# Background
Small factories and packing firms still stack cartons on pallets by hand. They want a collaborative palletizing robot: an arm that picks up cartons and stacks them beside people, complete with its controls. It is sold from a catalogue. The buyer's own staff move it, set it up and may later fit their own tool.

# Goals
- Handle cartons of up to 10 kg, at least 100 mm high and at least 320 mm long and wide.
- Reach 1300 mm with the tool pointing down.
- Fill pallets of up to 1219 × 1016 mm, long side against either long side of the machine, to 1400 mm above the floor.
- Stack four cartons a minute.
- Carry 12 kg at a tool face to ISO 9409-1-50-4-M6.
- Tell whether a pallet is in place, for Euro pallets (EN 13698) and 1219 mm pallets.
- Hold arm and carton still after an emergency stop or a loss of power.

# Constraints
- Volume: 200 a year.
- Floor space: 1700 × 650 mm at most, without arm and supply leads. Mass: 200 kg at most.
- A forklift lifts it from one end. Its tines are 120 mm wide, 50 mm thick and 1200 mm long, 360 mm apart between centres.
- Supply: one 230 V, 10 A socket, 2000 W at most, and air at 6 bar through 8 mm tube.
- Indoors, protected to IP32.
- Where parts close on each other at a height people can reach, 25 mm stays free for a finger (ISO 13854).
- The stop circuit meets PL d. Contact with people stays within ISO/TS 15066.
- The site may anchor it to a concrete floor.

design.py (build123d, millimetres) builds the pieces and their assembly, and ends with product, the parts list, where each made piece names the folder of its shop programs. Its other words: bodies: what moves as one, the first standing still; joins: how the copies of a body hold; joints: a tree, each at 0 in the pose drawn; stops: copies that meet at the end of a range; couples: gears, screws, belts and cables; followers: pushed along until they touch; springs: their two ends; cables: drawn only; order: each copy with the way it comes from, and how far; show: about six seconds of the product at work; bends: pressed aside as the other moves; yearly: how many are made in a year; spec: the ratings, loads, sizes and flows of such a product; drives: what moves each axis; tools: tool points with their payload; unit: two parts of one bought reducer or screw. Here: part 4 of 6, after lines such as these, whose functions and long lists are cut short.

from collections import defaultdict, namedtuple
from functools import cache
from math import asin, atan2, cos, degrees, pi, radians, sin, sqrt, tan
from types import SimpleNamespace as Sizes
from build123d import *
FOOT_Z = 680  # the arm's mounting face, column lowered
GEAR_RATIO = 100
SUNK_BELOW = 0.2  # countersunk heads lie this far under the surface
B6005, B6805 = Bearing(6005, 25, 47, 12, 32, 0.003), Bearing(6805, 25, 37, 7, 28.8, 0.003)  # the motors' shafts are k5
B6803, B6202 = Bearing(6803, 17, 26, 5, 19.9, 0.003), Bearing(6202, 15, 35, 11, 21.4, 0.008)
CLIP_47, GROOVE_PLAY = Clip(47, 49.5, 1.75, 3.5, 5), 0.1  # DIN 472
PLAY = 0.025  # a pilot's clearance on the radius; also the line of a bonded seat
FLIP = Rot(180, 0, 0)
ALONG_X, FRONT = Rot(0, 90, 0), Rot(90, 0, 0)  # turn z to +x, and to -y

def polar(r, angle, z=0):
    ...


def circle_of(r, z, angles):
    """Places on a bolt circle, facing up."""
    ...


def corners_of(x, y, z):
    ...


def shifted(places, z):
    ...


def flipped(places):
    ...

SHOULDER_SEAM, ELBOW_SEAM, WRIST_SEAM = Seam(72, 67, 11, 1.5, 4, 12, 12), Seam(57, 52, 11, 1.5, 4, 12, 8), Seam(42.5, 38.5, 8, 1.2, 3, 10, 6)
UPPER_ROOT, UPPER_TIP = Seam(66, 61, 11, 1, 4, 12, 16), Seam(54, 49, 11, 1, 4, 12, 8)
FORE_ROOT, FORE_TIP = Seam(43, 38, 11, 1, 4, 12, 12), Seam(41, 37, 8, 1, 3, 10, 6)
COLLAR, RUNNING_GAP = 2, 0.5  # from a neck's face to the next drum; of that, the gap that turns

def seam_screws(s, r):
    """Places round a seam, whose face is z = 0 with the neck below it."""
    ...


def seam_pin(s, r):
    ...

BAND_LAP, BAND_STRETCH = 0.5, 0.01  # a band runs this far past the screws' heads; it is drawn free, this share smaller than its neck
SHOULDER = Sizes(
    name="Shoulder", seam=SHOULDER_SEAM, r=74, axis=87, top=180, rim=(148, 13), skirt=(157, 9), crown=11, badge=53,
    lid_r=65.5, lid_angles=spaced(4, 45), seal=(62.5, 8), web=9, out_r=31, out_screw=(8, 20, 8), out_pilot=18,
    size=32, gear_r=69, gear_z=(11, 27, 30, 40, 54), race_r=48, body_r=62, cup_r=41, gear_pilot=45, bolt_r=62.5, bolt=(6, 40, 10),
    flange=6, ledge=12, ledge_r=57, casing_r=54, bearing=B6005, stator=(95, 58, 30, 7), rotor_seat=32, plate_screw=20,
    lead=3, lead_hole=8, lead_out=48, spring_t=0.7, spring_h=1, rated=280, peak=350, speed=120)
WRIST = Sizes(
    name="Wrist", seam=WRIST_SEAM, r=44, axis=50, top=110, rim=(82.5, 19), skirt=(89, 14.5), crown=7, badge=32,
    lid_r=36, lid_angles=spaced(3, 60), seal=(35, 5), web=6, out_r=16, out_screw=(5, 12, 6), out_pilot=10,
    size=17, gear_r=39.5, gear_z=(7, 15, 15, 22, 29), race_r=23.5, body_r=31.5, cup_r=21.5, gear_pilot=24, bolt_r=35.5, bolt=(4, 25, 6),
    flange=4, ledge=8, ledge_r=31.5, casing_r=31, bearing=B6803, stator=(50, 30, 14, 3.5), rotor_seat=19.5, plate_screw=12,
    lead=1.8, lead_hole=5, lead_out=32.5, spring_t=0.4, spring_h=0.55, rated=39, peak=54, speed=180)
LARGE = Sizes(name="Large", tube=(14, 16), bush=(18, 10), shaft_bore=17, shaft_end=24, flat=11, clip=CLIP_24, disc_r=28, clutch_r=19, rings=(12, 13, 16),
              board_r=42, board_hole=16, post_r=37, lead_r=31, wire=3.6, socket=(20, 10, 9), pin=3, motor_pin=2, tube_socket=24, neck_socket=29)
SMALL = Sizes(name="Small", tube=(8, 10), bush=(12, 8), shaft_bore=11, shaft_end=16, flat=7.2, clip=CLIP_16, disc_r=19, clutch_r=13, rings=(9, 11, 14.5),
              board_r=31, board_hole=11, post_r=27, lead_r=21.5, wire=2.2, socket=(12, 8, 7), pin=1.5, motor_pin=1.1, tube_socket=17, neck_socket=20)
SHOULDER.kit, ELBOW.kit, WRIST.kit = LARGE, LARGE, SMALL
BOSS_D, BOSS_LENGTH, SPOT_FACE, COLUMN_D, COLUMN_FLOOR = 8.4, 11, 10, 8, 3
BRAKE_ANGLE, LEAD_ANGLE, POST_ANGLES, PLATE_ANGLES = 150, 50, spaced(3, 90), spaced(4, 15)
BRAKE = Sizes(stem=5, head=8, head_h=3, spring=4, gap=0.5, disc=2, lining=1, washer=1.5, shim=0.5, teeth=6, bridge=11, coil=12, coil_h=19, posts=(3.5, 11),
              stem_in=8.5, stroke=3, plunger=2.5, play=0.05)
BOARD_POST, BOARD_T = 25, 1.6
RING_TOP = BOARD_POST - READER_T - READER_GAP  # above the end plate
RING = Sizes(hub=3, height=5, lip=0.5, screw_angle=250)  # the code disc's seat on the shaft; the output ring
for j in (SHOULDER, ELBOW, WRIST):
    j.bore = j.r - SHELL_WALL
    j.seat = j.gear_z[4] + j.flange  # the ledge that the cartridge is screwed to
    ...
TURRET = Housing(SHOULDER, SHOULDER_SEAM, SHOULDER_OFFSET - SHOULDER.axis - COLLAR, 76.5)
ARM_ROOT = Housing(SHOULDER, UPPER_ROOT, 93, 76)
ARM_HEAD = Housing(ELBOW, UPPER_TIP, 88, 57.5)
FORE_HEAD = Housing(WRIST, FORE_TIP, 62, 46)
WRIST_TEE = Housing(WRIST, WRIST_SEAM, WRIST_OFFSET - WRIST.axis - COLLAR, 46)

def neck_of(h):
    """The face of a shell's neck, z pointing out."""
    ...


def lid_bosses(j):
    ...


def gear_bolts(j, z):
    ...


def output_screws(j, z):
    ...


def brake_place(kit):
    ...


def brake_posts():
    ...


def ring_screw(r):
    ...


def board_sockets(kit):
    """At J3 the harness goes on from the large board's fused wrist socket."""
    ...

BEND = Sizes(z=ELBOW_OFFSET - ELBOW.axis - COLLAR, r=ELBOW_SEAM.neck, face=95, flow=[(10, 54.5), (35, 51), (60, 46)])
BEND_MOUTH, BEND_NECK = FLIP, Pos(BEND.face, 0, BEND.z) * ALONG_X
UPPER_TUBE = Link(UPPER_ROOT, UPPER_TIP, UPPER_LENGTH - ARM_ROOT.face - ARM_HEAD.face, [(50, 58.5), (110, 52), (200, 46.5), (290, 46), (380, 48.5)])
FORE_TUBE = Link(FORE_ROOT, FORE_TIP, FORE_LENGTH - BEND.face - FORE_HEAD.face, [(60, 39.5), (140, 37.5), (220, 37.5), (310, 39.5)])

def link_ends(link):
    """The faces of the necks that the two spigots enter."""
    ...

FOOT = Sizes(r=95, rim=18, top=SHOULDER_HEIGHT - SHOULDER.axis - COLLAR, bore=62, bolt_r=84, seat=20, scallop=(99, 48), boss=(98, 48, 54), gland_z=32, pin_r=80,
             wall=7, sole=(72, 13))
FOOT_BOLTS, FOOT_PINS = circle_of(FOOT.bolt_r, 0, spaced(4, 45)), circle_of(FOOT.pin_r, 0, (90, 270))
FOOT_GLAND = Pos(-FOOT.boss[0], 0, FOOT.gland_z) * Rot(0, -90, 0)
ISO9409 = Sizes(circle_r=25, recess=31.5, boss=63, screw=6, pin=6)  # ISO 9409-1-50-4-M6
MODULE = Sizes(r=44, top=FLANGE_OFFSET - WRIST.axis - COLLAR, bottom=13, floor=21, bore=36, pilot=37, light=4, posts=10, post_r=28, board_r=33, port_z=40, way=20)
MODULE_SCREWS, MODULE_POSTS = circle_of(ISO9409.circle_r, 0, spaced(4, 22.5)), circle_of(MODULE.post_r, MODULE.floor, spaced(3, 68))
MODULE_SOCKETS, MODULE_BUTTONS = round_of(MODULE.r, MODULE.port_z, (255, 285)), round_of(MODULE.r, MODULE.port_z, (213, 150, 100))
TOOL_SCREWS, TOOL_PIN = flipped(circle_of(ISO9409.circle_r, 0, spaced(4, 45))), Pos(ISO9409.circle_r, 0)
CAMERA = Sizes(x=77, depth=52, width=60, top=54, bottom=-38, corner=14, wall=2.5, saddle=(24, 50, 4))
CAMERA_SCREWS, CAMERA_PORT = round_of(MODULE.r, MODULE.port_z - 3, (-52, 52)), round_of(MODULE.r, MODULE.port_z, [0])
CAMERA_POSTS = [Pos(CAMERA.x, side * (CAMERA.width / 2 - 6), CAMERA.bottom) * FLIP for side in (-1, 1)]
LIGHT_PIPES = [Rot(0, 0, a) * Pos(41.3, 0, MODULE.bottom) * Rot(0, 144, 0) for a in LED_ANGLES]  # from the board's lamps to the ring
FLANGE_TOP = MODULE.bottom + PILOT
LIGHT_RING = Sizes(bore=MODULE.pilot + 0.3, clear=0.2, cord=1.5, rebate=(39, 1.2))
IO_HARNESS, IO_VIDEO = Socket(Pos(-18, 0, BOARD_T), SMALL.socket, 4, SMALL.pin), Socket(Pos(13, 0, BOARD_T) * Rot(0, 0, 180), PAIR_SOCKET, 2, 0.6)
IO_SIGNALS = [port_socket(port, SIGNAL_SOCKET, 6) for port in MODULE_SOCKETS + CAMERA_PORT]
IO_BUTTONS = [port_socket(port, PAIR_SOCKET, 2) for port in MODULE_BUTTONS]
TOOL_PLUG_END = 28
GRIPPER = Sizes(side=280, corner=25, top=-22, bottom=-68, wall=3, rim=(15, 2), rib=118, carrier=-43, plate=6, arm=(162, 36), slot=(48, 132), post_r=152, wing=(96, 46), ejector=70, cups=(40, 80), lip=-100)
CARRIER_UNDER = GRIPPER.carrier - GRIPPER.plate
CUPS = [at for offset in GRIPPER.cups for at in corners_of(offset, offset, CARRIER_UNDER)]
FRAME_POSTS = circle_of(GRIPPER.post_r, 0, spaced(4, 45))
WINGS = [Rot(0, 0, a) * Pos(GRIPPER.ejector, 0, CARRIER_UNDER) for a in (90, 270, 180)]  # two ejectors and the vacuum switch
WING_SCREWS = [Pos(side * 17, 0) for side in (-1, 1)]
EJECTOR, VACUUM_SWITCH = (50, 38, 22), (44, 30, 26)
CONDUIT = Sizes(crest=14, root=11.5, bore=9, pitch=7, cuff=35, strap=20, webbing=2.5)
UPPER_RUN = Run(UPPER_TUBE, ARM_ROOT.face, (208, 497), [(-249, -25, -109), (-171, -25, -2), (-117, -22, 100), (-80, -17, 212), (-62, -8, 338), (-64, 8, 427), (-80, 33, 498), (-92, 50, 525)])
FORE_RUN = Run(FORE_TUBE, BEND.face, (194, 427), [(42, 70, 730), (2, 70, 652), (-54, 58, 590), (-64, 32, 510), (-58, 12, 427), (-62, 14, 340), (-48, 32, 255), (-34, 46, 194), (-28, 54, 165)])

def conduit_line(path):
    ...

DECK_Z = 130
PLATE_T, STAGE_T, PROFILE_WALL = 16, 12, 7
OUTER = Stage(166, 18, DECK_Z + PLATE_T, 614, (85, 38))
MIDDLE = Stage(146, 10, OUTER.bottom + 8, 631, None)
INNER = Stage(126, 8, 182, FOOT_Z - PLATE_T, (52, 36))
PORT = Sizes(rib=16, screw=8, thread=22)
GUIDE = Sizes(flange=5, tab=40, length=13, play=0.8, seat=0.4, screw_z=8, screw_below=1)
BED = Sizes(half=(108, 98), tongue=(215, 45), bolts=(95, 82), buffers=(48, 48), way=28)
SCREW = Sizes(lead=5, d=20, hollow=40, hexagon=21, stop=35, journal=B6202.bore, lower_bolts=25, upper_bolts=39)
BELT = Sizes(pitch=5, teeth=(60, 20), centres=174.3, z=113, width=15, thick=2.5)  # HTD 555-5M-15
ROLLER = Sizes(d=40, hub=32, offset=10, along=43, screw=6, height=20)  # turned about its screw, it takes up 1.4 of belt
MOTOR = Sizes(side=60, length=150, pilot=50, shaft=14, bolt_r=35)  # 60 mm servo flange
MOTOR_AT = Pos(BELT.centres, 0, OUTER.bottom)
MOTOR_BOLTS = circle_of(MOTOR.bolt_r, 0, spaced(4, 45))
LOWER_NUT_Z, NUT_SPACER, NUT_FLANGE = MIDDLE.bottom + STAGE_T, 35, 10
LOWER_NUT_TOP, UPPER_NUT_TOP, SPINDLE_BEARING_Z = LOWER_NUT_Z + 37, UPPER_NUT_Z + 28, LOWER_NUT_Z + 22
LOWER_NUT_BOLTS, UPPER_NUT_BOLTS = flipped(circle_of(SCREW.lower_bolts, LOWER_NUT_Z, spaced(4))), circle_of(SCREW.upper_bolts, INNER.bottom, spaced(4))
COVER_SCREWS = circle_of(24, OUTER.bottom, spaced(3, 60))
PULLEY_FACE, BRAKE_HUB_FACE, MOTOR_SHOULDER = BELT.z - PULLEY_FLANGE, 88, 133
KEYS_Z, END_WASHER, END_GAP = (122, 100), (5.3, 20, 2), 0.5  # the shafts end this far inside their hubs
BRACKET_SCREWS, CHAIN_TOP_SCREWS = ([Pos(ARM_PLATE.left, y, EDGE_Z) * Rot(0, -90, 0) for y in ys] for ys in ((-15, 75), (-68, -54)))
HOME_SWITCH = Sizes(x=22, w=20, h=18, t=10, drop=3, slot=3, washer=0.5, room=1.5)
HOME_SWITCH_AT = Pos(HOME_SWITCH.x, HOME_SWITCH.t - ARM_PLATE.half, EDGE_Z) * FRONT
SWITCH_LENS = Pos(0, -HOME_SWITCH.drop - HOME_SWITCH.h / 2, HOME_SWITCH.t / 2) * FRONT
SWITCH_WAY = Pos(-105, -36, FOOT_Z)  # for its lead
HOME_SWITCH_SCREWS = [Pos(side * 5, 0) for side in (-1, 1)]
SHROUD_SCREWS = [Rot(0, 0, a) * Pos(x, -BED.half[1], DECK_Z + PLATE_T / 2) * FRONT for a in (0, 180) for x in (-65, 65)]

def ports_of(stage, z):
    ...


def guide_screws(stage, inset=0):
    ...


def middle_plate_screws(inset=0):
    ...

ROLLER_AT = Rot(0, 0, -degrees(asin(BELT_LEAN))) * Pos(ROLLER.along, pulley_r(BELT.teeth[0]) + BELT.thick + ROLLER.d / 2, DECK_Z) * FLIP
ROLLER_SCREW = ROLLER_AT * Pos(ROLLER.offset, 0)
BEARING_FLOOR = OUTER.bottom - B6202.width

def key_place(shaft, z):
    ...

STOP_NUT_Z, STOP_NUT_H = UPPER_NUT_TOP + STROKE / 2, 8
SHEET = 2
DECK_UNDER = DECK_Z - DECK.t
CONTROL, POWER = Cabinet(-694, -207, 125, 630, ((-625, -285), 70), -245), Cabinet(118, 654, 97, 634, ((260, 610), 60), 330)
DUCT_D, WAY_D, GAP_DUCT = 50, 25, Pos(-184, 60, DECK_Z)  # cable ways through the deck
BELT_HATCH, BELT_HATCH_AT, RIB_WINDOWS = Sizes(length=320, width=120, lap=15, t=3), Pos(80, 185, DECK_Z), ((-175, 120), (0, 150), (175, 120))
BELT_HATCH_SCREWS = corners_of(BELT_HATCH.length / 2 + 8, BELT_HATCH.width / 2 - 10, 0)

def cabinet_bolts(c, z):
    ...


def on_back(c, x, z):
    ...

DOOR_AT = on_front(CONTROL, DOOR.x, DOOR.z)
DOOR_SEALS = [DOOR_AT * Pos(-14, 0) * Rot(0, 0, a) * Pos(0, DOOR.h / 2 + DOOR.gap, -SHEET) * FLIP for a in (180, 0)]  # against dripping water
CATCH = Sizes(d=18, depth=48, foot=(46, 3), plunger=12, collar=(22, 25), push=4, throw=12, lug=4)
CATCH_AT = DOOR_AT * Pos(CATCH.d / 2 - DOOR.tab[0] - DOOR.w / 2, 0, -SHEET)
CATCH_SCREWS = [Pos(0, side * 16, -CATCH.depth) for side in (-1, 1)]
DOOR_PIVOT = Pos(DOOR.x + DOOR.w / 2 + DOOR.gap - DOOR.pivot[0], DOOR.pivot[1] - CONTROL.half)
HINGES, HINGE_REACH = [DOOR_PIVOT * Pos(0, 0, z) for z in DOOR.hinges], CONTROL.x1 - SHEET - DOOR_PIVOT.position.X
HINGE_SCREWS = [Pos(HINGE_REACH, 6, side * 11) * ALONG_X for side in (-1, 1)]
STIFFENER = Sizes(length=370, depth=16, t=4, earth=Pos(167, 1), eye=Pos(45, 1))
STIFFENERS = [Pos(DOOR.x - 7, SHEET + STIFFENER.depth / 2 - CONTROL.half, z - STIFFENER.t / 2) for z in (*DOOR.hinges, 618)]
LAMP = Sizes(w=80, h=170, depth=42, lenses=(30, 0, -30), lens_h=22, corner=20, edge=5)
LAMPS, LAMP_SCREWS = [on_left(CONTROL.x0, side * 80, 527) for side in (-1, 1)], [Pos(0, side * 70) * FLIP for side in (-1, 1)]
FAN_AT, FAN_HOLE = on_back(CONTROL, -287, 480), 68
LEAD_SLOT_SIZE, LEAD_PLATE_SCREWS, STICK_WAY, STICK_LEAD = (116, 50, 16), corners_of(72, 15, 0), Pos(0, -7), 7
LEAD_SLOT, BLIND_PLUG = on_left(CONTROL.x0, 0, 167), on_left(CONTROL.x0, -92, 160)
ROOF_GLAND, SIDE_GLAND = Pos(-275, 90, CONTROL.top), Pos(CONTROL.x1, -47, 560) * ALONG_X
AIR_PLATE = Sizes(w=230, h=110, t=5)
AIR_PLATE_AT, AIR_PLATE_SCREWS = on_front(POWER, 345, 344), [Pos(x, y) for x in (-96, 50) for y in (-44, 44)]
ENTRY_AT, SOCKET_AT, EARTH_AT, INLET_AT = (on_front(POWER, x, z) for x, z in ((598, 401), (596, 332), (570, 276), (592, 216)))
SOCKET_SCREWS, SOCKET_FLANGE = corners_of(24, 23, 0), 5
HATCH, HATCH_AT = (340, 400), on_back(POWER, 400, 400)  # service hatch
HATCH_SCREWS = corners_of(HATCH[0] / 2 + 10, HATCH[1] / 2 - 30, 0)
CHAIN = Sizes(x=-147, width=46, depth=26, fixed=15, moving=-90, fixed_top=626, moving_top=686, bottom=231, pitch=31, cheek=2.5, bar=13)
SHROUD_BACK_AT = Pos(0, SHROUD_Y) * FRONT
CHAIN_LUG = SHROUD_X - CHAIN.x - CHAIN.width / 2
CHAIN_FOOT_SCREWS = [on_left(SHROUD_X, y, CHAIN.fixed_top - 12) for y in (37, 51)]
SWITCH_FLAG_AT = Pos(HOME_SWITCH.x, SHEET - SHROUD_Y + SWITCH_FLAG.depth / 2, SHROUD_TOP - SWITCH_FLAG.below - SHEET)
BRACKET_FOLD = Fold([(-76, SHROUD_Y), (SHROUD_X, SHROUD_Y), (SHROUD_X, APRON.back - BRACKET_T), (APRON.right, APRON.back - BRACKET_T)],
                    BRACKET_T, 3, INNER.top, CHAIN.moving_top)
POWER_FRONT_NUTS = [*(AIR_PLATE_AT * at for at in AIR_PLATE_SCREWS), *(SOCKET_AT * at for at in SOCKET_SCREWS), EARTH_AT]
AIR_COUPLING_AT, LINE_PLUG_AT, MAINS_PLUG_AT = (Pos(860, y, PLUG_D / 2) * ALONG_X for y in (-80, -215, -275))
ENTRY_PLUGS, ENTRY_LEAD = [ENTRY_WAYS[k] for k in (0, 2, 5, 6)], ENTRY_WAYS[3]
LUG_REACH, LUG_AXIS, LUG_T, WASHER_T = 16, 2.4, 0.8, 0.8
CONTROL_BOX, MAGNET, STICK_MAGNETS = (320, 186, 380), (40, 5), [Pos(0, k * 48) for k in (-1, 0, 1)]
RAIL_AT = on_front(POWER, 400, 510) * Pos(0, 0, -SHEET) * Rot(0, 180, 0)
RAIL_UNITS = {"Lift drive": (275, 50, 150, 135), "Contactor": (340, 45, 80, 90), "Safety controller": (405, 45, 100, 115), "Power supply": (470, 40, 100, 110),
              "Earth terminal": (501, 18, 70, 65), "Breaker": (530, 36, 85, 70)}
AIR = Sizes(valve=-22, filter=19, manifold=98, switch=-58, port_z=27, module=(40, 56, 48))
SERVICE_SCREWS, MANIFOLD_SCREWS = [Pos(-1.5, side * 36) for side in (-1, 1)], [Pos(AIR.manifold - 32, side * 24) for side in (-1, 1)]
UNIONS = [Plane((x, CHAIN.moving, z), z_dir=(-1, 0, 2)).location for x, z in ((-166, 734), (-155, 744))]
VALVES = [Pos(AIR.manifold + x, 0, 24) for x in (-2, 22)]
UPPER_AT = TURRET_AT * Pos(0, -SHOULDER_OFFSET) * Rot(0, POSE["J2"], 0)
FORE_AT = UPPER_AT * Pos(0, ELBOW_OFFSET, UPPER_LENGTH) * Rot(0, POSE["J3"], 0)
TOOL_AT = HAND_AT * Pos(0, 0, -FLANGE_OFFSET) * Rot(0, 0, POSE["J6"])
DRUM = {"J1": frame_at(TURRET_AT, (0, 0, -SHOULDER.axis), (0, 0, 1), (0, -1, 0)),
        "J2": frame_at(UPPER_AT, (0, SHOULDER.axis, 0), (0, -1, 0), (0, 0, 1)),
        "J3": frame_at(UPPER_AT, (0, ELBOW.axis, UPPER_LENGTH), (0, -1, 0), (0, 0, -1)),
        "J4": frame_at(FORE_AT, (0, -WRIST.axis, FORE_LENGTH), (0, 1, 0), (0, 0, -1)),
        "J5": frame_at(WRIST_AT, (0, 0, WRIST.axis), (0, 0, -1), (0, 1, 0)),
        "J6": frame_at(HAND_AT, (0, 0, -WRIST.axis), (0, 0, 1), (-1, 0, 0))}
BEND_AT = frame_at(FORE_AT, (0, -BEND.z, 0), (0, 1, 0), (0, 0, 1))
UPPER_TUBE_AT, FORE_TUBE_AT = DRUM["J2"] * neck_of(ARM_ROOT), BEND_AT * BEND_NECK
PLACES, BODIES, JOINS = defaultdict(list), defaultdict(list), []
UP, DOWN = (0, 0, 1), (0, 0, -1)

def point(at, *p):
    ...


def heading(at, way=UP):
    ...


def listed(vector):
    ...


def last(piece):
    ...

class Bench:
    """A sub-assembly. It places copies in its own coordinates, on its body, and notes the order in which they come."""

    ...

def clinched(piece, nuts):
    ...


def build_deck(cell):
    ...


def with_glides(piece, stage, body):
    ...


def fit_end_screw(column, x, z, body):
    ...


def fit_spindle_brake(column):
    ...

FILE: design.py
def build_column(cell):
    column, neck = Bench("column", "frame"), Pos(0, 0, SPINDLE_BEARING_Z)
    column.step([column.copy("Lift spindle", body="lower screw"), column.copy("Lower nut", body="middle stage"),
                 column.copy("Hollow spindle", body="upper screw"), column.copy("Upper nut", body="carriage"), column.copy("Spindle stop nut", Pos(0, 0, STOP_NUT_Z), "upper screw"),
                 column.copy("Spindle bearing inner ring", neck, "middle stage"), column.copy("Spindle bearing outer ring", neck, "upper screw"),
                 column.copy("Spindle neck circlip", neck * Pos(0, 0, B6005.width), "middle stage"), column.copy("Spindle bore circlip", neck * Pos(0, 0, -CLIP_47.t), "upper screw")])
    column.body = "carriage"
    column.each("Nut spacer", UPPER_NUT_BOLTS, DOWN)
    column.put("Inner plate", way=DOWN, travel=110)
    column.screws("Cap", 6, 55, shifted(UPPER_NUT_BOLTS, NUT_SPACER + NUT_FLANGE))
    column.take(with_glides("Inner profile", INNER, column.body), travel=350)
    column.screws("Countersunk", PORT.screw, 30, flipped(ports_of(INNER, INNER.bottom - STAGE_T + SUNK_BELOW)))
    column.body = "middle stage"
    column.put("Middle plate", way=DOWN, travel=90)
    column.screws("Countersunk", 5, 20, shifted(LOWER_NUT_BOLTS, STAGE_T - SUNK_BELOW))
    column.take(with_glides("Middle profile", MIDDLE, column.body), travel=520)
    column.screws("Countersunk", 4, 16, middle_plate_screws(SUNK_BELOW))
    column.body = "frame"
    bed = Bench("column bed", "frame")
    plate = bed.put("Column bed")
    rings = bed.bearing(B6202, Pos(0, 0, BEARING_FLOOR), "lower screw")
    JOINS.extend([[rings[0], "Lift spindle-1", "press"], [rings[1], plate, "press"]])
    bed.each("Column buffer", corners_of(*BED.buffers, OUTER.bottom), join=(plate, "glue"))
    bed.each("Dowel 6x16", corners_of(*BED.buffers, OUTER.bottom - 10), join=(plate, "press"))  # 6 proud, they stop the buffers' squeeze at 2
    bed.put("Bearing cover", Pos(0, 0, OUTER.bottom))
    bed.screws("Button", 4, 8, shifted(COVER_SCREWS, SHEET))
    column.take(bed, DOWN, 80)
    column.take(with_glides("Outer profile", OUTER, column.body), travel=530)
    column.screws("Countersunk", PORT.screw, 35, flipped(ports_of(OUTER, DECK_Z + SUNK_BELOW)))
    for piece, stage, body in (("Middle guide", MIDDLE, "middle stage"), ("Outer guide", OUTER, "frame")):
        column.put(piece, travel=80, body=body)
        column.screws("Countersunk", 4, 8, guide_screws(stage, GUIDE.screw_below), body=body)
    column.put("Lift motor", MOTOR_AT, travel=60)
    column.steps[-1]["put"].append(column.copy("Lift motor rotor", MOTOR_AT, "lift rotor"))
    column.each("Cap screw M5x20", shifted([MOTOR_AT * at for at in MOTOR_BOLTS], 8), travel=170)
    for piece, x, shaft, body in (("Screw pulley", 0, SCREW.journal, "lower screw"), ("Motor pulley", BELT.centres, MOTOR.shaft, "lift rotor")):
        column.put("Parallel key", Pos(x, 0) * key_place(shaft, KEYS_Z[0]), travel=10, body=body)
        column.put(piece, Pos(x, 0, BELT.z), DOWN, 60, body=body)
    fit_end_screw(column, BELT.centres, PULLEY_FACE, "lift rotor")
    column.wrap("Lift belt", Pos(0, 0, BELT.z), "wound")  # an endless belt, which goes on with the small pulley
    column.step([column.copy("Tension hub", ROLLER_AT), column.copy("Tension roller", ROLLER_AT, "tension roller")], way=DOWN)
    column.screws("Cap", ROLLER.screw, 30, shifted([ROLLER_SCREW], ROLLER.height))
    fit_spindle_brake(column)
    cell.take(column, travel=80)
    cell.each("Cap screw M10x45", corners_of(*BED.bolts, OUTER.bottom), travel=60)
    top = cell.put("Arm plate", body="carriage")
    cell.screws("Countersunk", PORT.screw, 35, ports_of(INNER, FOOT_Z - SUNK_BELOW), body="carriage")
    cell.each("Dowel 6x16", shifted(FOOT_PINS, FOOT_Z - 9), body="carriage", join=(top, "press"))
    switch = cell.put("Home switch", HOME_SWITCH_AT, body="carriage")
    cell.put("Switch hood", HOME_SWITCH_AT * SWITCH_LENS, body="carriage", join=(switch, "glue"))
    seats = [HOME_SWITCH_AT * at for at in shifted(HOME_SWITCH_SCREWS, HOME_SWITCH.t)]
    cell.each("Washer M3", seats, body="carriage")
    cell.screws("Cap", 3, 16, shifted(seats, HOME_SWITCH.washer), body="carriage")
    cell.put(f"Lead bush {WRIST.lead_hole}", SWITCH_WAY, body="carriage", join=(top, "press"))
    shroud = clinched("Shroud front", CHAIN_FOOT_SCREWS)
    shroud.put("Shroud back", SHROUD_BACK_AT, DOWN, join=("Shroud front-1", "weld"))
    shroud.put("Switch flag", SWITCH_FLAG_AT, join=("Shroud front-1", "weld"))
    cell.take(shroud, (-1, 0, 0), 250)
    cell.screws("Button", 4, 10, shifted(SHROUD_SCREWS, SHEET))
    cell.put("Chain bracket", way=(-1, 0, 0), travel=60, body="carriage")
    cell.screws("Button", 4, 10, shifted(BRACKET_SCREWS, BRACKET_FOLD.t), body="carriage")
    cell.step([cell.copy("Chain fixed run"), cell.copy("Chain moving run", body="carriage")], way=(-1, 0, 0))
    cell.screws("Button", 4, 8, shifted(CHAIN_FOOT_SCREWS, CHAIN_LUG))
    cell.screws("Cap", 4, 16, shifted(CHAIN_TOP_SCREWS, BRACKET_FOLD.t + CHAIN_LUG), body="carriage")
    cell.put("Belt hatch", BELT_HATCH_AT)
    cell.screws("Button", 4, 8, [BELT_HATCH_AT * at for at in shifted(BELT_HATCH_SCREWS, BELT_HATCH.t)])
    cell.put("Deck grommet", GAP_DUCT, travel=20, join=("Deck-1", "snap"))


def weld_cabinet(name, c, front, back):
    cabinet = Bench(name.lower() + " cabinet", "frame")
    cabinet.put(f"{name} floor", Pos(0, 0, DECK_Z))
    cabinet.take(front, travel=20)
    cabinet.take(back, travel=520)
    cabinet.put(f"{name} roof", Pos(0, 0, c.top - SHEET))
    for a, b in (("front", "floor"), ("back", "floor"), ("back", "front"), ("roof", "front"), ("roof", "back")):
        JOINS.append([last(f"{name} {a}"), last(f"{name} {b}"), "weld"])  # TIG, stitched and ground flush
    return cabinet


def rail_place(name):
    return RAIL_AT * Pos(RAIL_AT.position.X - RAIL_UNITS[name][0], 0)


AIR_AT = AIR_PLATE_AT * Pos(0, 0, AIR_PLATE.t)
LUG_AT = EARTH_AT * Rot(0, 0, -90) * FLIP * Pos(0, 0, SHEET + 2 + WASHER_T)
DOOR_LUG_AT = STIFFENERS[1] * STIFFENER.earth * Pos(0, 0, STIFFENER.t + WASHER_T) * Rot(0, 0, 180)
FRAME_LUG_AT = STIFFENERS[2] * STIFFENER.earth * Pos(0, 0, -WASHER_T) * Rot(0, 180, 0)
# The stick hangs at the lamp end, where the operator stands, with its stop button 605 above the floor. A safety-rated zone, still to be
# worked out, must keep the arm off that end, and 3 m of lead let the stick be carried out of the arm's reach
STICK_AT, STOP_BUTTON = on_back(CONTROL, CONTROL.x0 + 34, 555), Pos(0, 50)


def fit_duct(cell, c, floor):
    cell.put("Duct grommet", Pos(c.duct, 0, DECK_UNDER) * FLIP, join=(floor, "snap"))


def fit_earth(bench, at, then=()):
    for piece, z in (("Lock washer M4", -WASHER_T), ("Earth lug", 0), ("Cap screw M4x6", LUG_T)):
        bench.put(piece, at * Pos(0, 0, z), then=then)


def build_power_cabinet(cell):
    panel, front = clinched("Power front", POWER_FRONT_NUTS), "Power front-1"
    panel.put("Mounting rail", RAIL_AT, join=(front, "weld"))  # spot welds
    cell.take(weld_cabinet("Power", POWER, panel, clinched("Power back", [HATCH_AT * at for at in HATCH_SCREWS])), travel=560)
    for at in cabinet_bolts(POWER, DECK_Z + SHEET):
        out_of_hatch = [(HATCH_AT.position.X - at.position.X, 0, 100), (0, 250, 0)]
        cell.put("Lock washer M6", at, then=out_of_hatch)
        cell.screws("Cap", 6, 10, shifted([at], WASHER_T), then=out_of_hatch)
    fit_duct(cell, POWER, "Power floor-1")
    cell.screws("Cap", 4, 12, [EARTH_AT])
    for piece, z in (("Lock washer M4", -WASHER_T), ("Earth lug", 0), ("Earth nut", LUG_T)):
        cell.put(piece, LUG_AT * Pos(0, 0, z), then=[(-100, 0, 0), (0, 250, 0)])
    for piece, at in (("Cable entry", ENTRY_AT), ("Mains inlet", INLET_AT)):
        cell.put(piece, at, travel=50, join=(front, "snap"))
    cell.each("Entry plug", [ENTRY_AT * at for at in ENTRY_PLUGS], join=("Cable entry-1", "press"))
    cell.put("IO connector", SOCKET_AT)
    cell.screws("Button", 4, 10, [SOCKET_AT * at for at in shifted(SOCKET_SCREWS, SOCKET_FLANGE)])
    for piece in RAIL_UNITS:
        cell.put(piece, rail_place(piece), travel=200, join=("Mounting rail-1", "snap"))
    cell.put("Hatch cover", HATCH_AT)
    cell.each("Lock washer M4", [HATCH_AT * at for at in shifted(HATCH_SCREWS, SHEET)])
    cell.screws("Button", 4, 8, [HATCH_AT * at for at in shifted(HATCH_SCREWS, SHEET + WASHER_T)])

    air, half = Bench("air unit", "frame", AIR_AT), AIR.module[1] / 2
    above, below = (lambda x, y: Pos(x, y, AIR.port_z) * Rot(-90, 0, 0)), (lambda x, y: Pos(x, -y, AIR.port_z) * FRONT)
    air.put("Air plate", Pos(0, 0, -AIR_PLATE.t))
    air.step([air.copy("Service unit"), air.copy("Valve knob", above(AIR.valve, half)), air.copy("Valve handle", above(AIR.valve, half + 32)),
              air.copy("Regulator knob", above(AIR.filter, half)), air.copy("Knob lock", above(AIR.filter, half + 46)), air.copy("Silencer", below(AIR.valve, half)),
              air.copy("Drain cock", below(AIR.filter, half + 76)), air.copy("Pressure switch", Pos(AIR.switch, 0)),
              air.copy("Bowl latch", Pos(AIR.filter + 5, -half - 11, AIR.port_z + 14))])
    air.each("Button screw M4x8", shifted(SERVICE_SCREWS, 4), travel=60)
    coils = [at * Rot(0, 0, a) for at in VALVES for a in (0, 180)]
    air.step([air.copy("Valve manifold"), *(air.copy("Valve body", at) for at in VALVES), *(air.copy("Valve coil", at) for at in coils),
              *(air.copy("Coil cap", at * Pos(0, 71, 13) * Rot(-90, 0, 0)) for at in coils)])
    air.screws("Cap", 4, 12, shifted(MANIFOLD_SCREWS, 8))
    cell.take(air)
    cell.screws("Button", 4, 10, [AIR_AT * at for at in AIR_PLATE_SCREWS])
    for piece, at in (("Air coupling", AIR_COUPLING_AT), ("Line plug", LINE_PLUG_AT), ("Mains plug", MAINS_PLUG_AT)):
        cell.put(piece, at)


def build_control_cabinet(cell):
    cabinet, front, back = weld_cabinet("Control", CONTROL, clinched("Control front", []), clinched("Control back", [])), "Control front-1", "Control back-1"
    out_of_door = (0, -300, 0)
    cabinet.put("Stiffener", STIFFENERS[2], DOWN, then=[out_of_door], join=(front, "weld"))
    cabinet.put("Catch lug", CATCH_AT, (1, 0, 0), 60, then=[out_of_door], join=(back, "weld"))
    fit_earth(cabinet, FRAME_LUG_AT, [out_of_door])
    cabinet.step([cabinet.copy("Door catch", CATCH_AT), cabinet.copy("Catch plunger", CATCH_AT, "catch plunger")], CATCH_AT, travel=80)
    cabinet.screws("Button", 4, 8, [CATCH_AT * at for at in shifted(CATCH_SCREWS, CATCH.foot[1])], then=[out_of_door])
    cabinet.put("Filter fan", FAN_AT, join=(back, "snap"))
    cabinet.put("Blind grommet", BLIND_PLUG, join=(back, "snap"))
    cabinet.put("Slot edging", LEAD_SLOT, join=(back, "snap"))
    cabinet.put("Lead plate", LEAD_SLOT, DOWN, then=[(60, 0, 40), out_of_door])
    cabinet.screws("Button", 4, 8, [LEAD_SLOT * at for at in LEAD_PLATE_SCREWS])
    for at, way in zip(DOOR_SEALS, (40, -40)):
        cabinet.put("Door seal", at, travel=20, then=[(0, 0, way), out_of_door], join=(front, "glue"))
    cabinet.each("Cable gland", [ROOF_GLAND, SIDE_GLAND])
    cabinet.each("Gland nut", flipped(shifted([ROOF_GLAND, SIDE_GLAND], -SHEET)))
    for at in LAMPS:
        lenses = [cabinet.copy(piece, at * Pos(0, y)) for piece, y in zip(("Lamp lens", "Lamp lens", "Green lamp lens"), LAMP.lenses)]
        cabinet.step([cabinet.copy("Lamp body", at), *lenses], at)
        cabinet.screws("Button", 4, 8, [at * screw for screw in shifted(LAMP_SCREWS, SHEET)], then=[(60, 0, 0), out_of_door])
    cell.take(cabinet, (-1, 0, 0), 60)
    fit_duct(cell, CONTROL, "Control floor-1")
    cell.put("Control box", Pos(0, 0, DECK_Z + SHEET), then=[out_of_door])
    for piece, z in (("Lock washer M6", 0), ("Cap screw M6x12", WASHER_T)):
        cell.each(piece, cabinet_bolts(CONTROL, DECK_Z + SHEET + 3 + z), travel=60, then=[out_of_door])


def hang_stick(cell):
    stick = Bench("robot stick", "frame", STICK_AT)
    stick.step([stick.copy("Robot stick"), stick.copy("Stop button", STOP_BUTTON)])
    magnets = stick.each("Stick magnet", STICK_MAGNETS, DOWN, join=("Robot stick-1", "glue"))
    JOINS.extend([magnet, "Control back-1", "magnet"] for magnet in magnets)
    cell.take(stick)

def build_door(cell):
    """The door is swung in with its hinges, which hook behind the frame and are screwed from the side."""
    door, swing = Bench("door with hinges", "door"), 60
    panel = door.put("Door", DOOR_AT * Pos(0, 0, -SHEET))
    door.each("Stiffener", STIFFENERS[:2], (0, 1, 0), join=(panel, "weld"))
    for at in HINGES:
        door.step([door.copy("Hinge frame leaf", at, "frame"), door.copy("Hinge door leaf", at, join=(panel, "weld"))], way=(0, 1, 0))
    fit_earth(door, DOOR_LUG_AT)
    cell.take(door, polar(-1, swing), 120)
    cell.steps[-1]["turn"] = {"at": listed(DOOR_PIVOT.position), "axis": UP, "angle": swing}
    cell.screws("Button", 5, 8, [at * screw for at in HINGES for screw in shifted(HINGE_SCREWS, SHEET)])


# Each axis: its shell, the body of its drum, the body of its output, and the neck that its flange enters.
Drive = namedtuple("Drive", "shell housing drum output neck")
AXES = {"J1": Drive("Turret shell", TURRET, "shoulder", "carriage", Pos(0, 0, FOOT_Z + FOOT.top)),
        "J2": Drive("Shoulder shell", ARM_ROOT, "upper arm", "shoulder", DRUM["J1"] * neck_of(TURRET)),
        "J3": Drive("Elbow shell", ARM_HEAD, "upper arm", "forearm", BEND_AT * BEND_MOUTH),
        "J4": Drive("Forearm shell", FORE_HEAD, "forearm", "wrist 1", DRUM["J5"] * neck_of(WRIST_TEE)),
        "J5": Drive("Wrist shell", WRIST_TEE, "wrist 1", "wrist 2", DRUM["J6"] * neck_of(WRIST_TEE)),
        "J6": Drive("Wrist shell", WRIST_TEE, "wrist 2", "tool", TOOL_AT * Pos(0, 0, MODULE.top))}
Brake = namedtuple("Brake", "axis drum at spring pin solenoid plunger")
DRIVES, GEARS, BRAKES = [], [], []


def fit_clutch(motor, j, body):
    put = lambda piece, z, **how: motor.put(piece, Pos(0, 0, z), body=body, **how)
    clip, washer, lining = f"Circlip {j.kit.clip.d}", f"{j.kit.name} brake washer", f"{j.kit.name} brake lining"
    put(clip, j.clutch[0] - j.kit.clip.t)
    put(f"{j.kit.name} brake shim", j.clutch[0])
    put(f"{j.name} disc spring", j.clutch[0] + BRAKE.shim)
    put(lining, j.disc - BRAKE.lining, join=(put(washer, j.washers[0]), "glue"))
    put(f"{j.kit.name} brake disc", j.disc)
    put(washer, j.washers[1], join=(put(lining, j.disc + BRAKE.disc), "glue"))
    put(clip, j.clutch[1])


def build_motor(axis):
    """Casing, stator, shaft, bearings, brake and motor encoder."""
    j, turning = AXES[axis].housing.joint, f"{axis} rotor"
    motor, spindle = Bench(f"{axis} motor", AXES[axis].drum, DRUM[axis]), Bench(f"{axis} shaft", turning, DRUM[axis])
    casing = motor.put(f"{j.name} motor casing")
    front = motor.bearing(j.bearing, Pos(0, 0, j.front_bearing), turning)
    winding = motor.put(f"{j.name} stator", Pos(0, 0, j.stack), travel=70, join=(casing, "glue"))
    shaft = spindle.put(f"{j.name} rotor shaft")
    magnets = spindle.put(f"{j.name} rotor", Pos(0, 0, j.stack), travel=80, join=(shaft, "glue"))
    spindle.put(f"{j.kit.name} tube bush", Pos(0, 0, j.shaft_top - j.kit.bush[1]), join=(shaft, "press"))
    motor.take(spindle, travel=100)
    rear = motor.bearing(j.bearing, Pos(0, 0, j.rear_bearing), turning)
    JOINS.extend([[front[1], casing, "glue"], [front[0], shaft, "press"], [rear[0], shaft, "press"]])  # retaining compound
    motor.put(f"{j.name} wave washer", Pos(0, 0, j.rear_bearing + j.bearing.width))
    motor.put(f"Lead bush {j.lead_hole}", Pos(polar(j.kit.lead_r, LEAD_ANGLE, j.plate)), join=(motor.put(f"{j.name} end plate"), "press"))
    motor.screws("Cap", 3, j.plate_screw, circle_of(j.plate_r, j.plate, PLATE_ANGLES))
    brake = Pos(0, 0, j.plate) * brake_place(j.kit)
    spring, pin = motor.put("Brake spring", brake), motor.put("Brake pin", brake, body=f"{axis} brake pin")
    fit_clutch(motor, j, turning)
    motor.put(f"{j.kit.name} motor encoder ring", Pos(0, 0, j.code_disc), body=turning, join=(shaft, "glue"))
    solenoid = [motor.copy("Brake solenoid", brake), motor.copy("Brake plunger", brake, f"{axis} plunger")]
    motor.step(solenoid)
    BRAKES.append(Brake(axis, motor.body, motor.at * brake, spring, pin, *solenoid))
    motor.screws("Cap", 2.5, 16, [brake * at for at in shifted(brake_posts(), BRAKE.bridge + 1)])
    motor.each(f"Standoff M3x{BOARD_POST}", circle_of(j.kit.post_r, j.plate, POST_ANGLES))
    DRIVES.append({"joint": axis, "by": [winding, magnets], "rated": j.rated, "peak": j.peak, "speed": j.speed, "brake": True})
    return motor


def build_joint(axis):
    drive, j = AXES[axis], AXES[axis].housing.joint
    joint, flange = Bench(axis, drive.drum, DRUM[axis]), Bench(f"{axis} flange", drive.output, drive.neck * Pos(0, 0, COLLAR))
    out = DRUM[axis].inverse() * flange.at
    drum = joint.put(drive.shell)
    joint.take(build_motor(axis), DOWN, j.top)
    gear = [joint.copy(f"{j.name} wave generator", body=f"{axis} rotor", join=(last(f"{j.name} rotor shaft"), "glue")),  # retaining compound; the flat drives it
            joint.copy(f"{j.name} flexspline", out, drive.output), joint.copy(f"{j.name} circular spline"),
            joint.copy(f"{j.name} cross roller inner ring", out, drive.output), joint.copy(f"{j.name} cross roller outer ring")]
    joint.step(gear, way=DOWN, travel=j.seat + 10)
    joint.each(f"Cap screw M{j.bolt[0]}x{j.bolt[1]}", gear_bolts(j, j.gear_z[2]), travel=j.seat + 20)
    joint.put(f"{j.name} lip seal", way=DOWN, join=(drum, "press"))
    hub = flange.put(f"{j.name} output flange")
    flange.put(f"{j.name} cable tube", Pos(0, 0, j.tube[0]), join=(hub, "press"))
    flange.put(f"{j.kit.name} cable grommet", Pos(0, 0, j.dish) * FLIP, join=(hub, "press"))
    flange.each("Dowel 3x8", [Pos(0, 0, -COLLAR) * at for at in seam_pin(j.seam, j.seam.spigot - 5)], join=(hub, "press"))
    joint.take(flange, DOWN, j.top)
    joint.screws("Cap", *j.out_screw[:2], [out * at for at in output_screws(j, j.dish)], body=drive.output)
    magnet = Bench(f"{axis} output ring", drive.output, DRUM[axis] * Pos(0, 0, j.plate + RING_TOP - RING.height))
    magnet.put(f"{j.kit.name} output encoder ring")
    magnet.screws("Set", 3, 4, ring_screw(j.kit.tube[1] / 2 - PLAY + 4))
    joint.take(magnet)
    board = Bench(f"{axis} board", drive.drum, DRUM[axis] * Pos(0, 0, j.board))
    solder = (board.put(f"{j.kit.name} drive board"), "solder")
    pieces = {"motor": f"{j.kit.name} motor socket", "brake": "Brake socket", "wrist": "Small harness socket"}
    for name, socket in board_sockets(j.kit).items():
        board.put(pieces.get(name, f"{j.kit.name} harness socket"), socket.at, join=solder)
    joint.take(board)
    joint.screws("Cap", 3, 6, circle_of(j.kit.post_r, j.board + BOARD_T, POST_ANGLES))
    carried = axis in ("J1", "J2", "J5")  # at J1 and J2 the drum turns, and the output stands on the link before; J5 has their sign too
    GEARS.append({"follows": f"{axis} rotor", "drive": axis, "ratio": GEAR_RATIO if carried else -GEAR_RATIO, "between": gear[:2], "unit": True})
    return joint


def close_seam(cell, seam, neck, body, band, on):
    cell.screws("Countersunk", seam.screw, seam.length, [neck * at for at in seam_screws(seam, seam.neck - SUNK_BELOW)], body=body)
    cell.wrap(band, neck * Pos(0, 0, -seam.width - BAND_LAP), body=body, join=(on, "press"))  # stretched on


def build_link(piece, link, body, at):
    tube = Bench(body + " tube", body, at)
    casting = tube.put(piece)
    tube.each("Dowel 3x8", [end * pin for seam, end in link_ends(link) for pin in seam_pin(seam, seam.spigot - 5)], join=(casting, "press"))
    return tube


IO_BOARD_AT = Pos(0, 0, MODULE.floor + MODULE.posts)


def build_end_module():
    """Sockets, buttons and camera are plugged into the board while the module is open."""
    hand, board = Bench("end module", "tool", TOOL_AT), Bench("io board", "tool", TOOL_AT * IO_BOARD_AT)
    hand.put("Flange plug", Pos(0, 0, FLANGE_TOP), join=(hand.put("Tool flange"), "press"))
    slot = Pos(0, 0, MODULE.bottom - MODULE.light)
    hand.put("Light ring seal", slot * Pos(0, 0, LIGHT_RING.rebate[1] / 2))
    hand.put("Light ring", slot)
    body = Bench("end module body", "tool", TOOL_AT)
    module = body.put("End module")
    body.each("Light pipe", LIGHT_PIPES, join=(module, "glue"))
    body.each(f"Lead bush {SHOULDER.lead_hole}", CAMERA_PORT, join=(module, "press"))
    hand.take(body)
    hand.each("Cap screw M5x16", shifted(MODULE_SCREWS, MODULE.floor), travel=60)
    hand.each(f"Standoff M3x{MODULE.posts}", MODULE_POSTS, travel=60)
    solder = (board.put("IO board"), "solder")
    for piece, sockets in (("Small harness socket", [IO_HARNESS]), ("Signal socket", IO_SIGNALS), ("Pair socket", [*IO_BUTTONS, IO_VIDEO])):
        board.each(piece, [socket.at for socket in sockets], join=solder)
    hand.take(board)
    hand.each("Cap screw M3x6", shifted(MODULE_POSTS, MODULE.posts + BOARD_T))
    hand.each("Tool socket", MODULE_SOCKETS)
    hand.put("Tool plug", MODULE_SOCKETS[0])
    hand.each("Teach button", MODULE_BUTTONS)
    camera = Bench("camera", "tool", TOOL_AT)
    camera.put("Camera shell")
    camera.put("Camera module", way=DOWN, travel=60)
    camera.each("Tapping screw", shifted(CAMERA_POSTS, 3))
    hand.take(camera, (1, 0, 0))
    hand.screws("Button", 4, 10, shifted(CAMERA_SCREWS, CAMERA.saddle[2]))
    return hand


def build_arm(cell):
    foot = Pos(0, 0, FOOT_Z)
    cell.put("Arm foot", foot, body="carriage")
    cell.each("Cap screw M10x35", shifted(FOOT_BOLTS, FOOT_Z + FOOT.seat), travel=100, body="carriage")
    cell.put("Arm connector", foot * FOOT_GLAND, travel=15, body="carriage")
    cell.take(build_joint("J1"))
    close_seam(cell, SHOULDER_SEAM, AXES["J1"].neck, "carriage", "Shoulder band", "Arm foot-1")
    cell.take(build_joint("J2"))
    close_seam(cell, SHOULDER_SEAM, AXES["J2"].neck, "shoulder", "Shoulder band", "Turret shell-1")
    cell.take(build_link("Upper arm tube", UPPER_TUBE, "upper arm", UPPER_TUBE_AT))
    close_seam(cell, UPPER_ROOT, UPPER_TUBE_AT, "upper arm", "Upper arm root band", "Shoulder shell-1")
    cell.take(build_joint("J3"), (-1, 0, 0))
    close_seam(cell, UPPER_TIP, DRUM["J3"] * neck_of(ARM_HEAD), "upper arm", "Upper arm tip band", "Elbow shell-1")
    cell.put("Elbow bend", BEND_AT, body="forearm")
    close_seam(cell, ELBOW_SEAM, AXES["J3"].neck, "forearm", "Elbow band", "Elbow bend-1")
    cell.take(build_link("Forearm tube", FORE_TUBE, "forearm", FORE_TUBE_AT))
    close_seam(cell, FORE_ROOT, FORE_TUBE_AT, "forearm", "Forearm root band", "Elbow bend-1")
    cell.take(build_joint("J4"), (-1, 0, 0))
    close_seam(cell, FORE_TIP, DRUM["J4"] * neck_of(FORE_HEAD), "forearm", "Forearm tip band", "Forearm shell-1")
    cell.take(build_joint("J5"), (-1, 0, 0))
    close_seam(cell, WRIST_SEAM, AXES["J4"].neck, "wrist 1", "Wrist band", "Wrist shell-1")
    cell.take(build_joint("J6"), (-1, 0, 0))
    close_seam(cell, WRIST_SEAM, AXES["J5"].neck, "wrist 2", "Wrist band", "Wrist shell-2")
    cell.take(build_end_module(), DOWN)
    close_seam(cell, WRIST_SEAM, AXES["J6"].neck, "tool", "Wrist band", "End module-1")
    for axis, drive in AXES.items():
        j = drive.housing.joint
        cell.put(f"{j.name} lid gasket", DRUM[axis], body=drive.drum)
        cell.put(f"{j.name} lid", DRUM[axis], body=drive.drum)
        cell.each("Cap screw M3x10", [DRUM[axis] * at for at in shifted(lid_bosses(j), COLUMN_FLOOR)], travel=60, body=drive.drum)
    for tube, necks in (("Upper arm tube-1", ("Shoulder shell-1", "Elbow shell-1")), ("Forearm tube-1", ("Elbow bend-1", "Forearm shell-1"))):
        JOINS.extend([tube, neck, "glue"] for neck in necks)  # retaining compound


def build_gripper(cell):
    gripper = Bench("gripper", "tool", TOOL_AT)
    gripper.put("Cup carrier", Pos(0, 0, CARRIER_UNDER))
    gripper.each("Ejector", WINGS[:2], DOWN)
    gripper.put("Vacuum switch", WINGS[2], DOWN)
    gripper.screws("Cap", 4, 12, [wing * at for wing in shifted(WINGS, GRIPPER.plate) for at in WING_SCREWS])
    for at in CUPS:
        gripper.step([gripper.copy(piece, at) for piece in ("Cup stem", "Cup bellows", "Cup lip")], way=DOWN)
    gripper.each("Lock nut M10", shifted(CUPS, GRIPPER.plate))
    gripper.put("Gripper rim", way=DOWN, join=(gripper.put("Gripper frame", travel=60), "glue"))
    gripper.each("Tapping screw", flipped(shifted(FRAME_POSTS, CARRIER_UNDER)))
    spacer = Bench("spacer", "tool", TOOL_AT)
    spacer.put("Dowel 6x12", TOOL_PIN * Pos(0, 0, -7), join=(spacer.put("Gripper spacer"), "press"))
    cell.take(spacer, DOWN)
    cell.take(gripper, DOWN)
    cell.screws("Cap", ISO9409.screw, 60, [TOOL_AT * at for at in shifted(TOOL_SCREWS, -CARRIER_UNDER)], body="tool")
    for name, at in (("Upper arm", UPPER_AT), ("Forearm", FORE_AT)):
        straps = [cell.wrap(f"{name} {end} strap", at, "wound", body=name.lower(), join=(f"{name} tube-1", "tie")) for end in ("root", "tip")]
        hose = cell.wrap(f"{name} conduit", at, "threaded", body=name.lower())
        JOINS.extend([band, hose, "tie"] for band in straps)
    unions = cell.each("Tube union", UNIONS, body="carriage")
    tie = cell.wrap("Cable tie", UNIONS[0], "wound", body="carriage")
    JOINS.extend([tie, union, "tie"] for union in unions)


CELL = Bench("cell", "frame")
for build in (build_deck, build_column, build_power_cabinet, build_control_cabinet, hang_stick, build_door, build_arm, build_gripper):
    build(CELL)


# ---------------------------------------------------------------- cables and air lines
CABLES = []


def on(body, at, *points):
    return [(body, point(at, p)) for p in points]


def fixed(*points):
    return on("frame", Pos(), *points)


def bent(corners, radius):
    """Straight runs with a bend at each corner."""
    ways = [(b[1] - a[1]).normalized() for a, b in zip(corners, corners[1:])]
    through = [(*corners[0], ways[0])]
    for (body, p), a, b in zip(corners[1:], ways, ways[1:]):
        reach = radius * tan(radians(a.get_angle(b)) / 2)
        through += [(body, p - a * reach, a), (body, p + b * reach, b)] if reach > 1 else [(body, p, (a + b).normalized())]
    return [*through, (*corners[-1], ways[-1])]


def draped(start, points, end):
    """A free length between two held places, which are left out."""
    chain = [start[1], *(p for _, p in points), end[1]]
    curve = Edge.make_spline(chain, [start[2], end[2]], scale=False)
    return [(body, p, curve.tangent_at(p)) for body, p in points]


def held(body, at, p, way):
    return body, point(at, p), heading(at, way).normalized()


def hung(start, points, end):
    return [start, *draped(start, points, end), end]


def cable(d, colour, through):
    CABLES.append({"d": d, "finish": f"{colour} rubber", "through": [[body, listed(p), listed(way)] for body, p, way in through]})


def wire(d, colour, corners):
    cable(d, colour, bent(corners, 3.1 * d))


def lay(kit):
    """Pitch of the harness's three cables."""
    return kit.wire + 0.2


def socket_at(axis, name):
    """A socket of a joint's board, and the frame of its plugs' middle."""
    j = AXES[axis].housing.joint
    socket = board_sockets(j.kit)["wrist" if (axis, name) == ("J3", "tube") else name]
    return socket, plugs_at(DRUM[axis] * Pos(0, 0, j.board), socket)


def plugs_at(board, socket):
    return board * socket.at * Pos(0, 0, (socket.size[2] - 1) / 2)


def plug_of(socket, side):
    return socket.size[1] / 2, side * socket.size[0] / 3, 0


def via_tube(axis, side, beyond=0):
    """From a board's inner socket, down the cable tube, to the output flange."""
    drive, j, (socket, at) = AXES[axis], AXES[axis].housing.joint, socket_at(axis, "tube")
    x, y, _ = mouth = point(DRUM[axis].inverse() * at, j.kit.tube_socket + beyond, -side * lay(j.kit), 0)
    return on(drive.drum, at, plug_of(socket, -side)) + on(drive.drum, DRUM[axis], mouth) + on(drive.output, DRUM[axis], (x, y, j.dish + 2))


def via_neck(axis, side, beyond=0):
    """From a board's outer socket, past the motor casing, to the neck."""
    drive, j, (socket, at) = AXES[axis], AXES[axis].housing.joint, socket_at(axis, "neck")
    x, y = (j.casing_r + j.bore) / 2 + beyond, side * lay(j.kit)
    return (on(drive.drum, at, plug_of(socket, side), (x - j.kit.neck_socket, y, 0))
            + on(drive.drum, DRUM[axis], (x, y, j.axis + beyond), (drive.housing.face - 6, y, j.axis + beyond)))


VIDEO_D = 2


def past_board(axis):
    """The camera's cable: up the tube beside the harness, over the sockets, and out at the neck."""
    kit = AXES[axis].housing.joint.kit
    beside, over = (kit.wire + VIDEO_D) / 2 + 0.1, heading(DRUM[axis]) * (kit.socket[2] / 2 + VIDEO_D)
    (_, (body, mouth), flange), (_, (_, rim), *neck) = via_tube(axis, 0, beside), via_neck(axis, 0, beside)
    return [flange, (body, mouth + over), (body, rim + over), *neck]


def lay_motor_leads(axis):
    """From the winding through the bush, and round the board's edge to the socket on top."""
    drive, j, (socket, at) = AXES[axis], AXES[axis].housing.joint, socket_at(axis, "motor")
    for side in (-1, 0, 1):
        x, y, _ = polar(0.585 * j.lead, 120 * side) + (j.kit.lead_r, 0)
        row = side * (j.lead + 0.1) - 1
        rising = on(drive.drum, DRUM[axis] * Rot(0, 0, LEAD_ANGLE), (x, y, j.rear_bearing - 0.5), (x, y, j.plate + 5), (j.lead_out, row, j.plate + 14))
        wire(j.lead, "orange", rising + on(drive.drum, at, (j.lead_out - j.kit.lead_r, row, 0), plug_of(socket, side)))
    socket, at = socket_at(axis, "brake")
    for y, colour in ((1, "red"), (-1, "black")):
        wire(1.2, colour, on(drive.drum, at, (socket.size[1] / 2, y, 0), (8.3, y, 0)))


def lay_arm_harness():
    board = TOOL_AT * IO_BOARD_AT
    into = lambda socket, side=0: held("tool", plugs_at(board, socket), plug_of(socket, side), (-1, 0, 0))
    for side, colour in ((1, "red"), (0, "black"), (-1, "blue")):  # 48 V, 0 V and the bus
        foot = on("carriage", Pos(0, side * lay(LARGE), FOOT_Z + FOOT.gland_z), (8 - FOOT.boss[0], 0, 0), (0, 0, 0))
        hand = on("tool", plugs_at(board, IO_HARNESS), (-IO_HARNESS.at.position.X, side * lay(SMALL), 0), plug_of(IO_HARNESS, side))
        wire(LARGE.wire, colour, foot + via_tube("J1", -side)[::-1])
        wire(LARGE.wire, colour, via_neck("J1", side) + via_tube("J2", side)[::-1])
        wire(LARGE.wire, colour, via_neck("J2", side) + via_neck("J3", -side)[::-1])
        wire(SMALL.wire, colour, via_tube("J3", -side) + on("forearm", BEND_AT, (0, side * lay(LARGE), BEND.z)) + via_neck("J4", -side)[::-1])
        wire(SMALL.wire, colour, via_tube("J4", side) + via_neck("J5", side)[::-1])
        wire(SMALL.wire, colour, via_tube("J5", side) + via_neck("J6", -side)[::-1])
        wire(SMALL.wire, colour, via_tube("J6", side) + hand)
    foot = on("carriage", Pos(0, 0, FOOT_Z + FOOT.gland_z - lay(LARGE)), (8 - FOOT.boss[0], 0, 0), (lay(LARGE), 0, 0))
    hand = on("tool", plugs_at(board, IO_VIDEO), (IO_VIDEO.at.position.X - lay(SMALL), 0, 0), plug_of(IO_VIDEO, 0))
    wire(VIDEO_D, "#7a4fb0", foot + past_board("J1") + past_board("J2") + past_board("J3")[::-1] + on("forearm", BEND_AT, (-lay(LARGE), 0, BEND.z + lay(LARGE)))
         + [corner for axis in ("J4", "J5", "J6") for corner in past_board(axis)[::-1]] + hand)
    for axis in AXES:
        lay_motor_leads(axis)
    for port, socket in zip(MODULE_BUTTONS, IO_BUTTONS):
        for side in (-1, 1):
            cable(1, "grey", [held("tool", TOOL_AT * port, (0, side, -10), DOWN), into(socket, side)])
    for port, socket in zip(MODULE_SOCKETS, IO_SIGNALS):
        cable(2, "grey", [held("tool", TOOL_AT * port, (0, 0, -10), DOWN), into(socket)])
    camera = on("tool", TOOL_AT, (CAMERA.x, 0, CAMERA.bottom + 45), (CAMERA.x, 0, MODULE.port_z), (MODULE.bore - 1, 0, MODULE.port_z))
    cable(2, "grey", [*bent(camera, 10), into(IO_SIGNALS[-1])])
    loop = on("tool", TOOL_AT, (-19, -94, 48), (-10, -104, 71), (-13, -90, 88), (-25, -74, 70), (-38, -64, 28), (-62, -25, 2))
    cable(4, "black", hung(held("tool", TOOL_AT * MODULE_SOCKETS[0], (0, 0, TOOL_PLUG_END), UP), loop, held("tool", TOOL_AT * WINGS[2], (0, 0, 12), DOWN)))


def in_chain(x):
    """Down the chain's fixed run, round its loop, which rises with the middle stage, and up to the carriage."""
    c, at = CHAIN, Pos(CHAIN.x + x, 0)
    return [held("frame", at, (0, c.fixed, c.fixed_top), DOWN), held("middle stage", at, (0, c.fixed, c.bottom), DOWN),
            held("middle stage", at, (0, (c.fixed + c.moving) / 2, c.bottom - (c.fixed - c.moving) / 2), (0, -1, 0)),
            held("middle stage", at, (0, c.moving, c.bottom), UP), *(held("carriage", at, (0, c.moving, c.moving_top - down), UP) for down in (400, 300, 200, 100, 0))]


def in_conduit(run, body, at, side):
    line, through = conduit_line(tuple(run.path)), []
    for t in (k / 14 for k in range(15)):
        through.append(held(body, at, line @ t + (line % t).cross(Vector(0, 1, 0)).normalized() * side, line % t))
    return through


def backward(through):
    return [(body, p, -way) for body, p, way in reversed(through)]


ELBOW_LOOP = [(-112, 105, 553), (-90, 195, 547), (-2, 268, 567), (63, 285, 617), (102, 250, 685)]
# From union to cuff each tube makes a bight of 550, which J1 draws round the turret. With the conduit's free end that is 910; the worst pose takes 840.
TURRET_BIGHT = [(-174, -37, 804), (-164, 0, 818), (-151, 50, 871), (-163, 12, 891), (-194, -78, 889), (-236, -215, 875), (-236, -255, 880)]
# The near ejector's tube makes a bight over the gripper's frame, which J4 to J6 draw round the wrist
WRIST_BIGHT = [(72, 165, 42), (48, 134, 22), (-20, 124, 10), (-78, 122, -10), (-104, 112, -16), (-112, 88, -17), (-94, 68, -14), (-66, 70, 0), (-34, 84, 12), (-6, 76, -6)]


def lay_air_lines():
    upper, fore = in_conduit(UPPER_RUN, "upper arm", UPPER_AT, 0), backward(in_conduit(FORE_RUN, "forearm", FORE_AT, 0))
    loop = hung(upper[-1], on("upper arm", UPPER_AT, *ELBOW_LOOP[:2]) + on("forearm", UPPER_AT, *ELBOW_LOOP[2:]), fore[0])
    cable(2 * CONDUIT.crest, "black", loop)
    reaches = [WRIST_BIGHT, [(78, 168, 36), (48, 134, 12), (-20, 105, 2), (-48, 55, 15), (-58, 7, 51), (-40, -53, 65), (11, -80, 61), (26, -84, 30)]]
    for k, side in enumerate((1, -1)):
        chain, x, y = in_chain(2.5 - 3.5 * side), CHAIN.x - 44 - 3.5 * side, -112 - 3.5 * side
        outlet = held("frame", AIR_AT, (AIR.manifold + 38, -14 + 5 * side, 16), (1, 0, 0))
        deck = bent(fixed((150, y, DECK_Z + 3.5), (x, y, DECK_Z + 3.5), (x, y, 636), (x, CHAIN.fixed + 3.5 * side, 648 + 8 * k), (chain[0][1].X, CHAIN.fixed, 648 + 8 * k), chain[0][1]), 18.5)
        upper, fore = in_conduit(UPPER_RUN, "upper arm", UPPER_AT, 3.05 * side), backward(in_conduit(FORE_RUN, "forearm", FORE_AT, -3.05 * side))
        shift, union = Pos(-4 * side, 0), [held("carriage", UNIONS[k], (0, 0, z), UP) for z in (-22, 22)]
        slack = on("shoulder", shift, *TURRET_BIGHT[:-2]) + on("upper arm", shift, *TURRET_BIGHT[-2:])
        inlet = held("tool", TOOL_AT * WINGS[k], (0, 0, 12), DOWN)
        cable(6, "black", [outlet, *draped(outlet, fixed((518, y - 8, 298), (470, y - 4, 210), (320, y, 160)), deck[0]), *deck[:-1], *chain, *union, *draped(union[-1], slack, upper[0]),
                           *upper, *((body, p + Vector(0, 0, 3.1 * side), way) for body, p, way in loop[1:-1]), *fore,
                           *draped(fore[-1], on("tool", TOOL_AT, *reaches[k]), inlet), inlet])
    # The first ejector feeds the inner four cups and the second the outer four, so that either alone holds a carton by its middle
    tubes = {(40, 40): [(19, 50)], (40, -40): [(10, 45)], (80, -80): [(19, -80)], (80, 80): [(19, -92), (113, -92), (113, 80)]}
    for cup in CUPS:
        x, y, z = cup.position
        side, stem = x / abs(x), Vector(x, y, z - 14)
        way = [Vector(side * u, v, z - 14) for u, v in tubes[round(abs(x)), round(y)]]
        wire(4, "black", on("tool", TOOL_AT, *way, stem + (way[-1] - stem).normalized() * 9))
    for side in (-1, 1):
        y, x = side * (GRIPPER.ejector - 5), 5 - GRIPPER.ejector
        wire(4, "black", on("tool", TOOL_AT * Pos(0, 0, CARRIER_UNDER - 14), (-EJECTOR[1] / 2, y, 0), (x, y, 0), (x, side * VACUUM_SWITCH[1] / 2, 0)))
    supply = held("frame", AIR_AT, (AIR.switch - 14, 0, AIR.port_z), (-1, 0, 0))
    cable(8, "#2f6fd0", hung(supply, fixed((200, -135, 332), (140, -148, 270), (158, -160, 200), (310, -165, 150), (482, -160, 182), (621, -170, 246), (745, -150, 320), (803, -95, 279), (789, -80, 154), (795, -80, 50)),
                             held("frame", AIR_COUPLING_AT, (0, 0, 0), UP)))


def terminal(name, x=0, out=40):
    """A terminal under a unit on the rail."""
    return point(rail_place(name), -x, -RAIL_UNITS[name][2] / 2, out)


def lowered(p, z):
    return p.X, p.Y, z


CHECK_BIGHT = 102


def past_column(z, y=-58):
    """Under the deck, clear of the spindle's brake and of the way in from the hatch."""
    return (-100, y, z), (240, y, z)
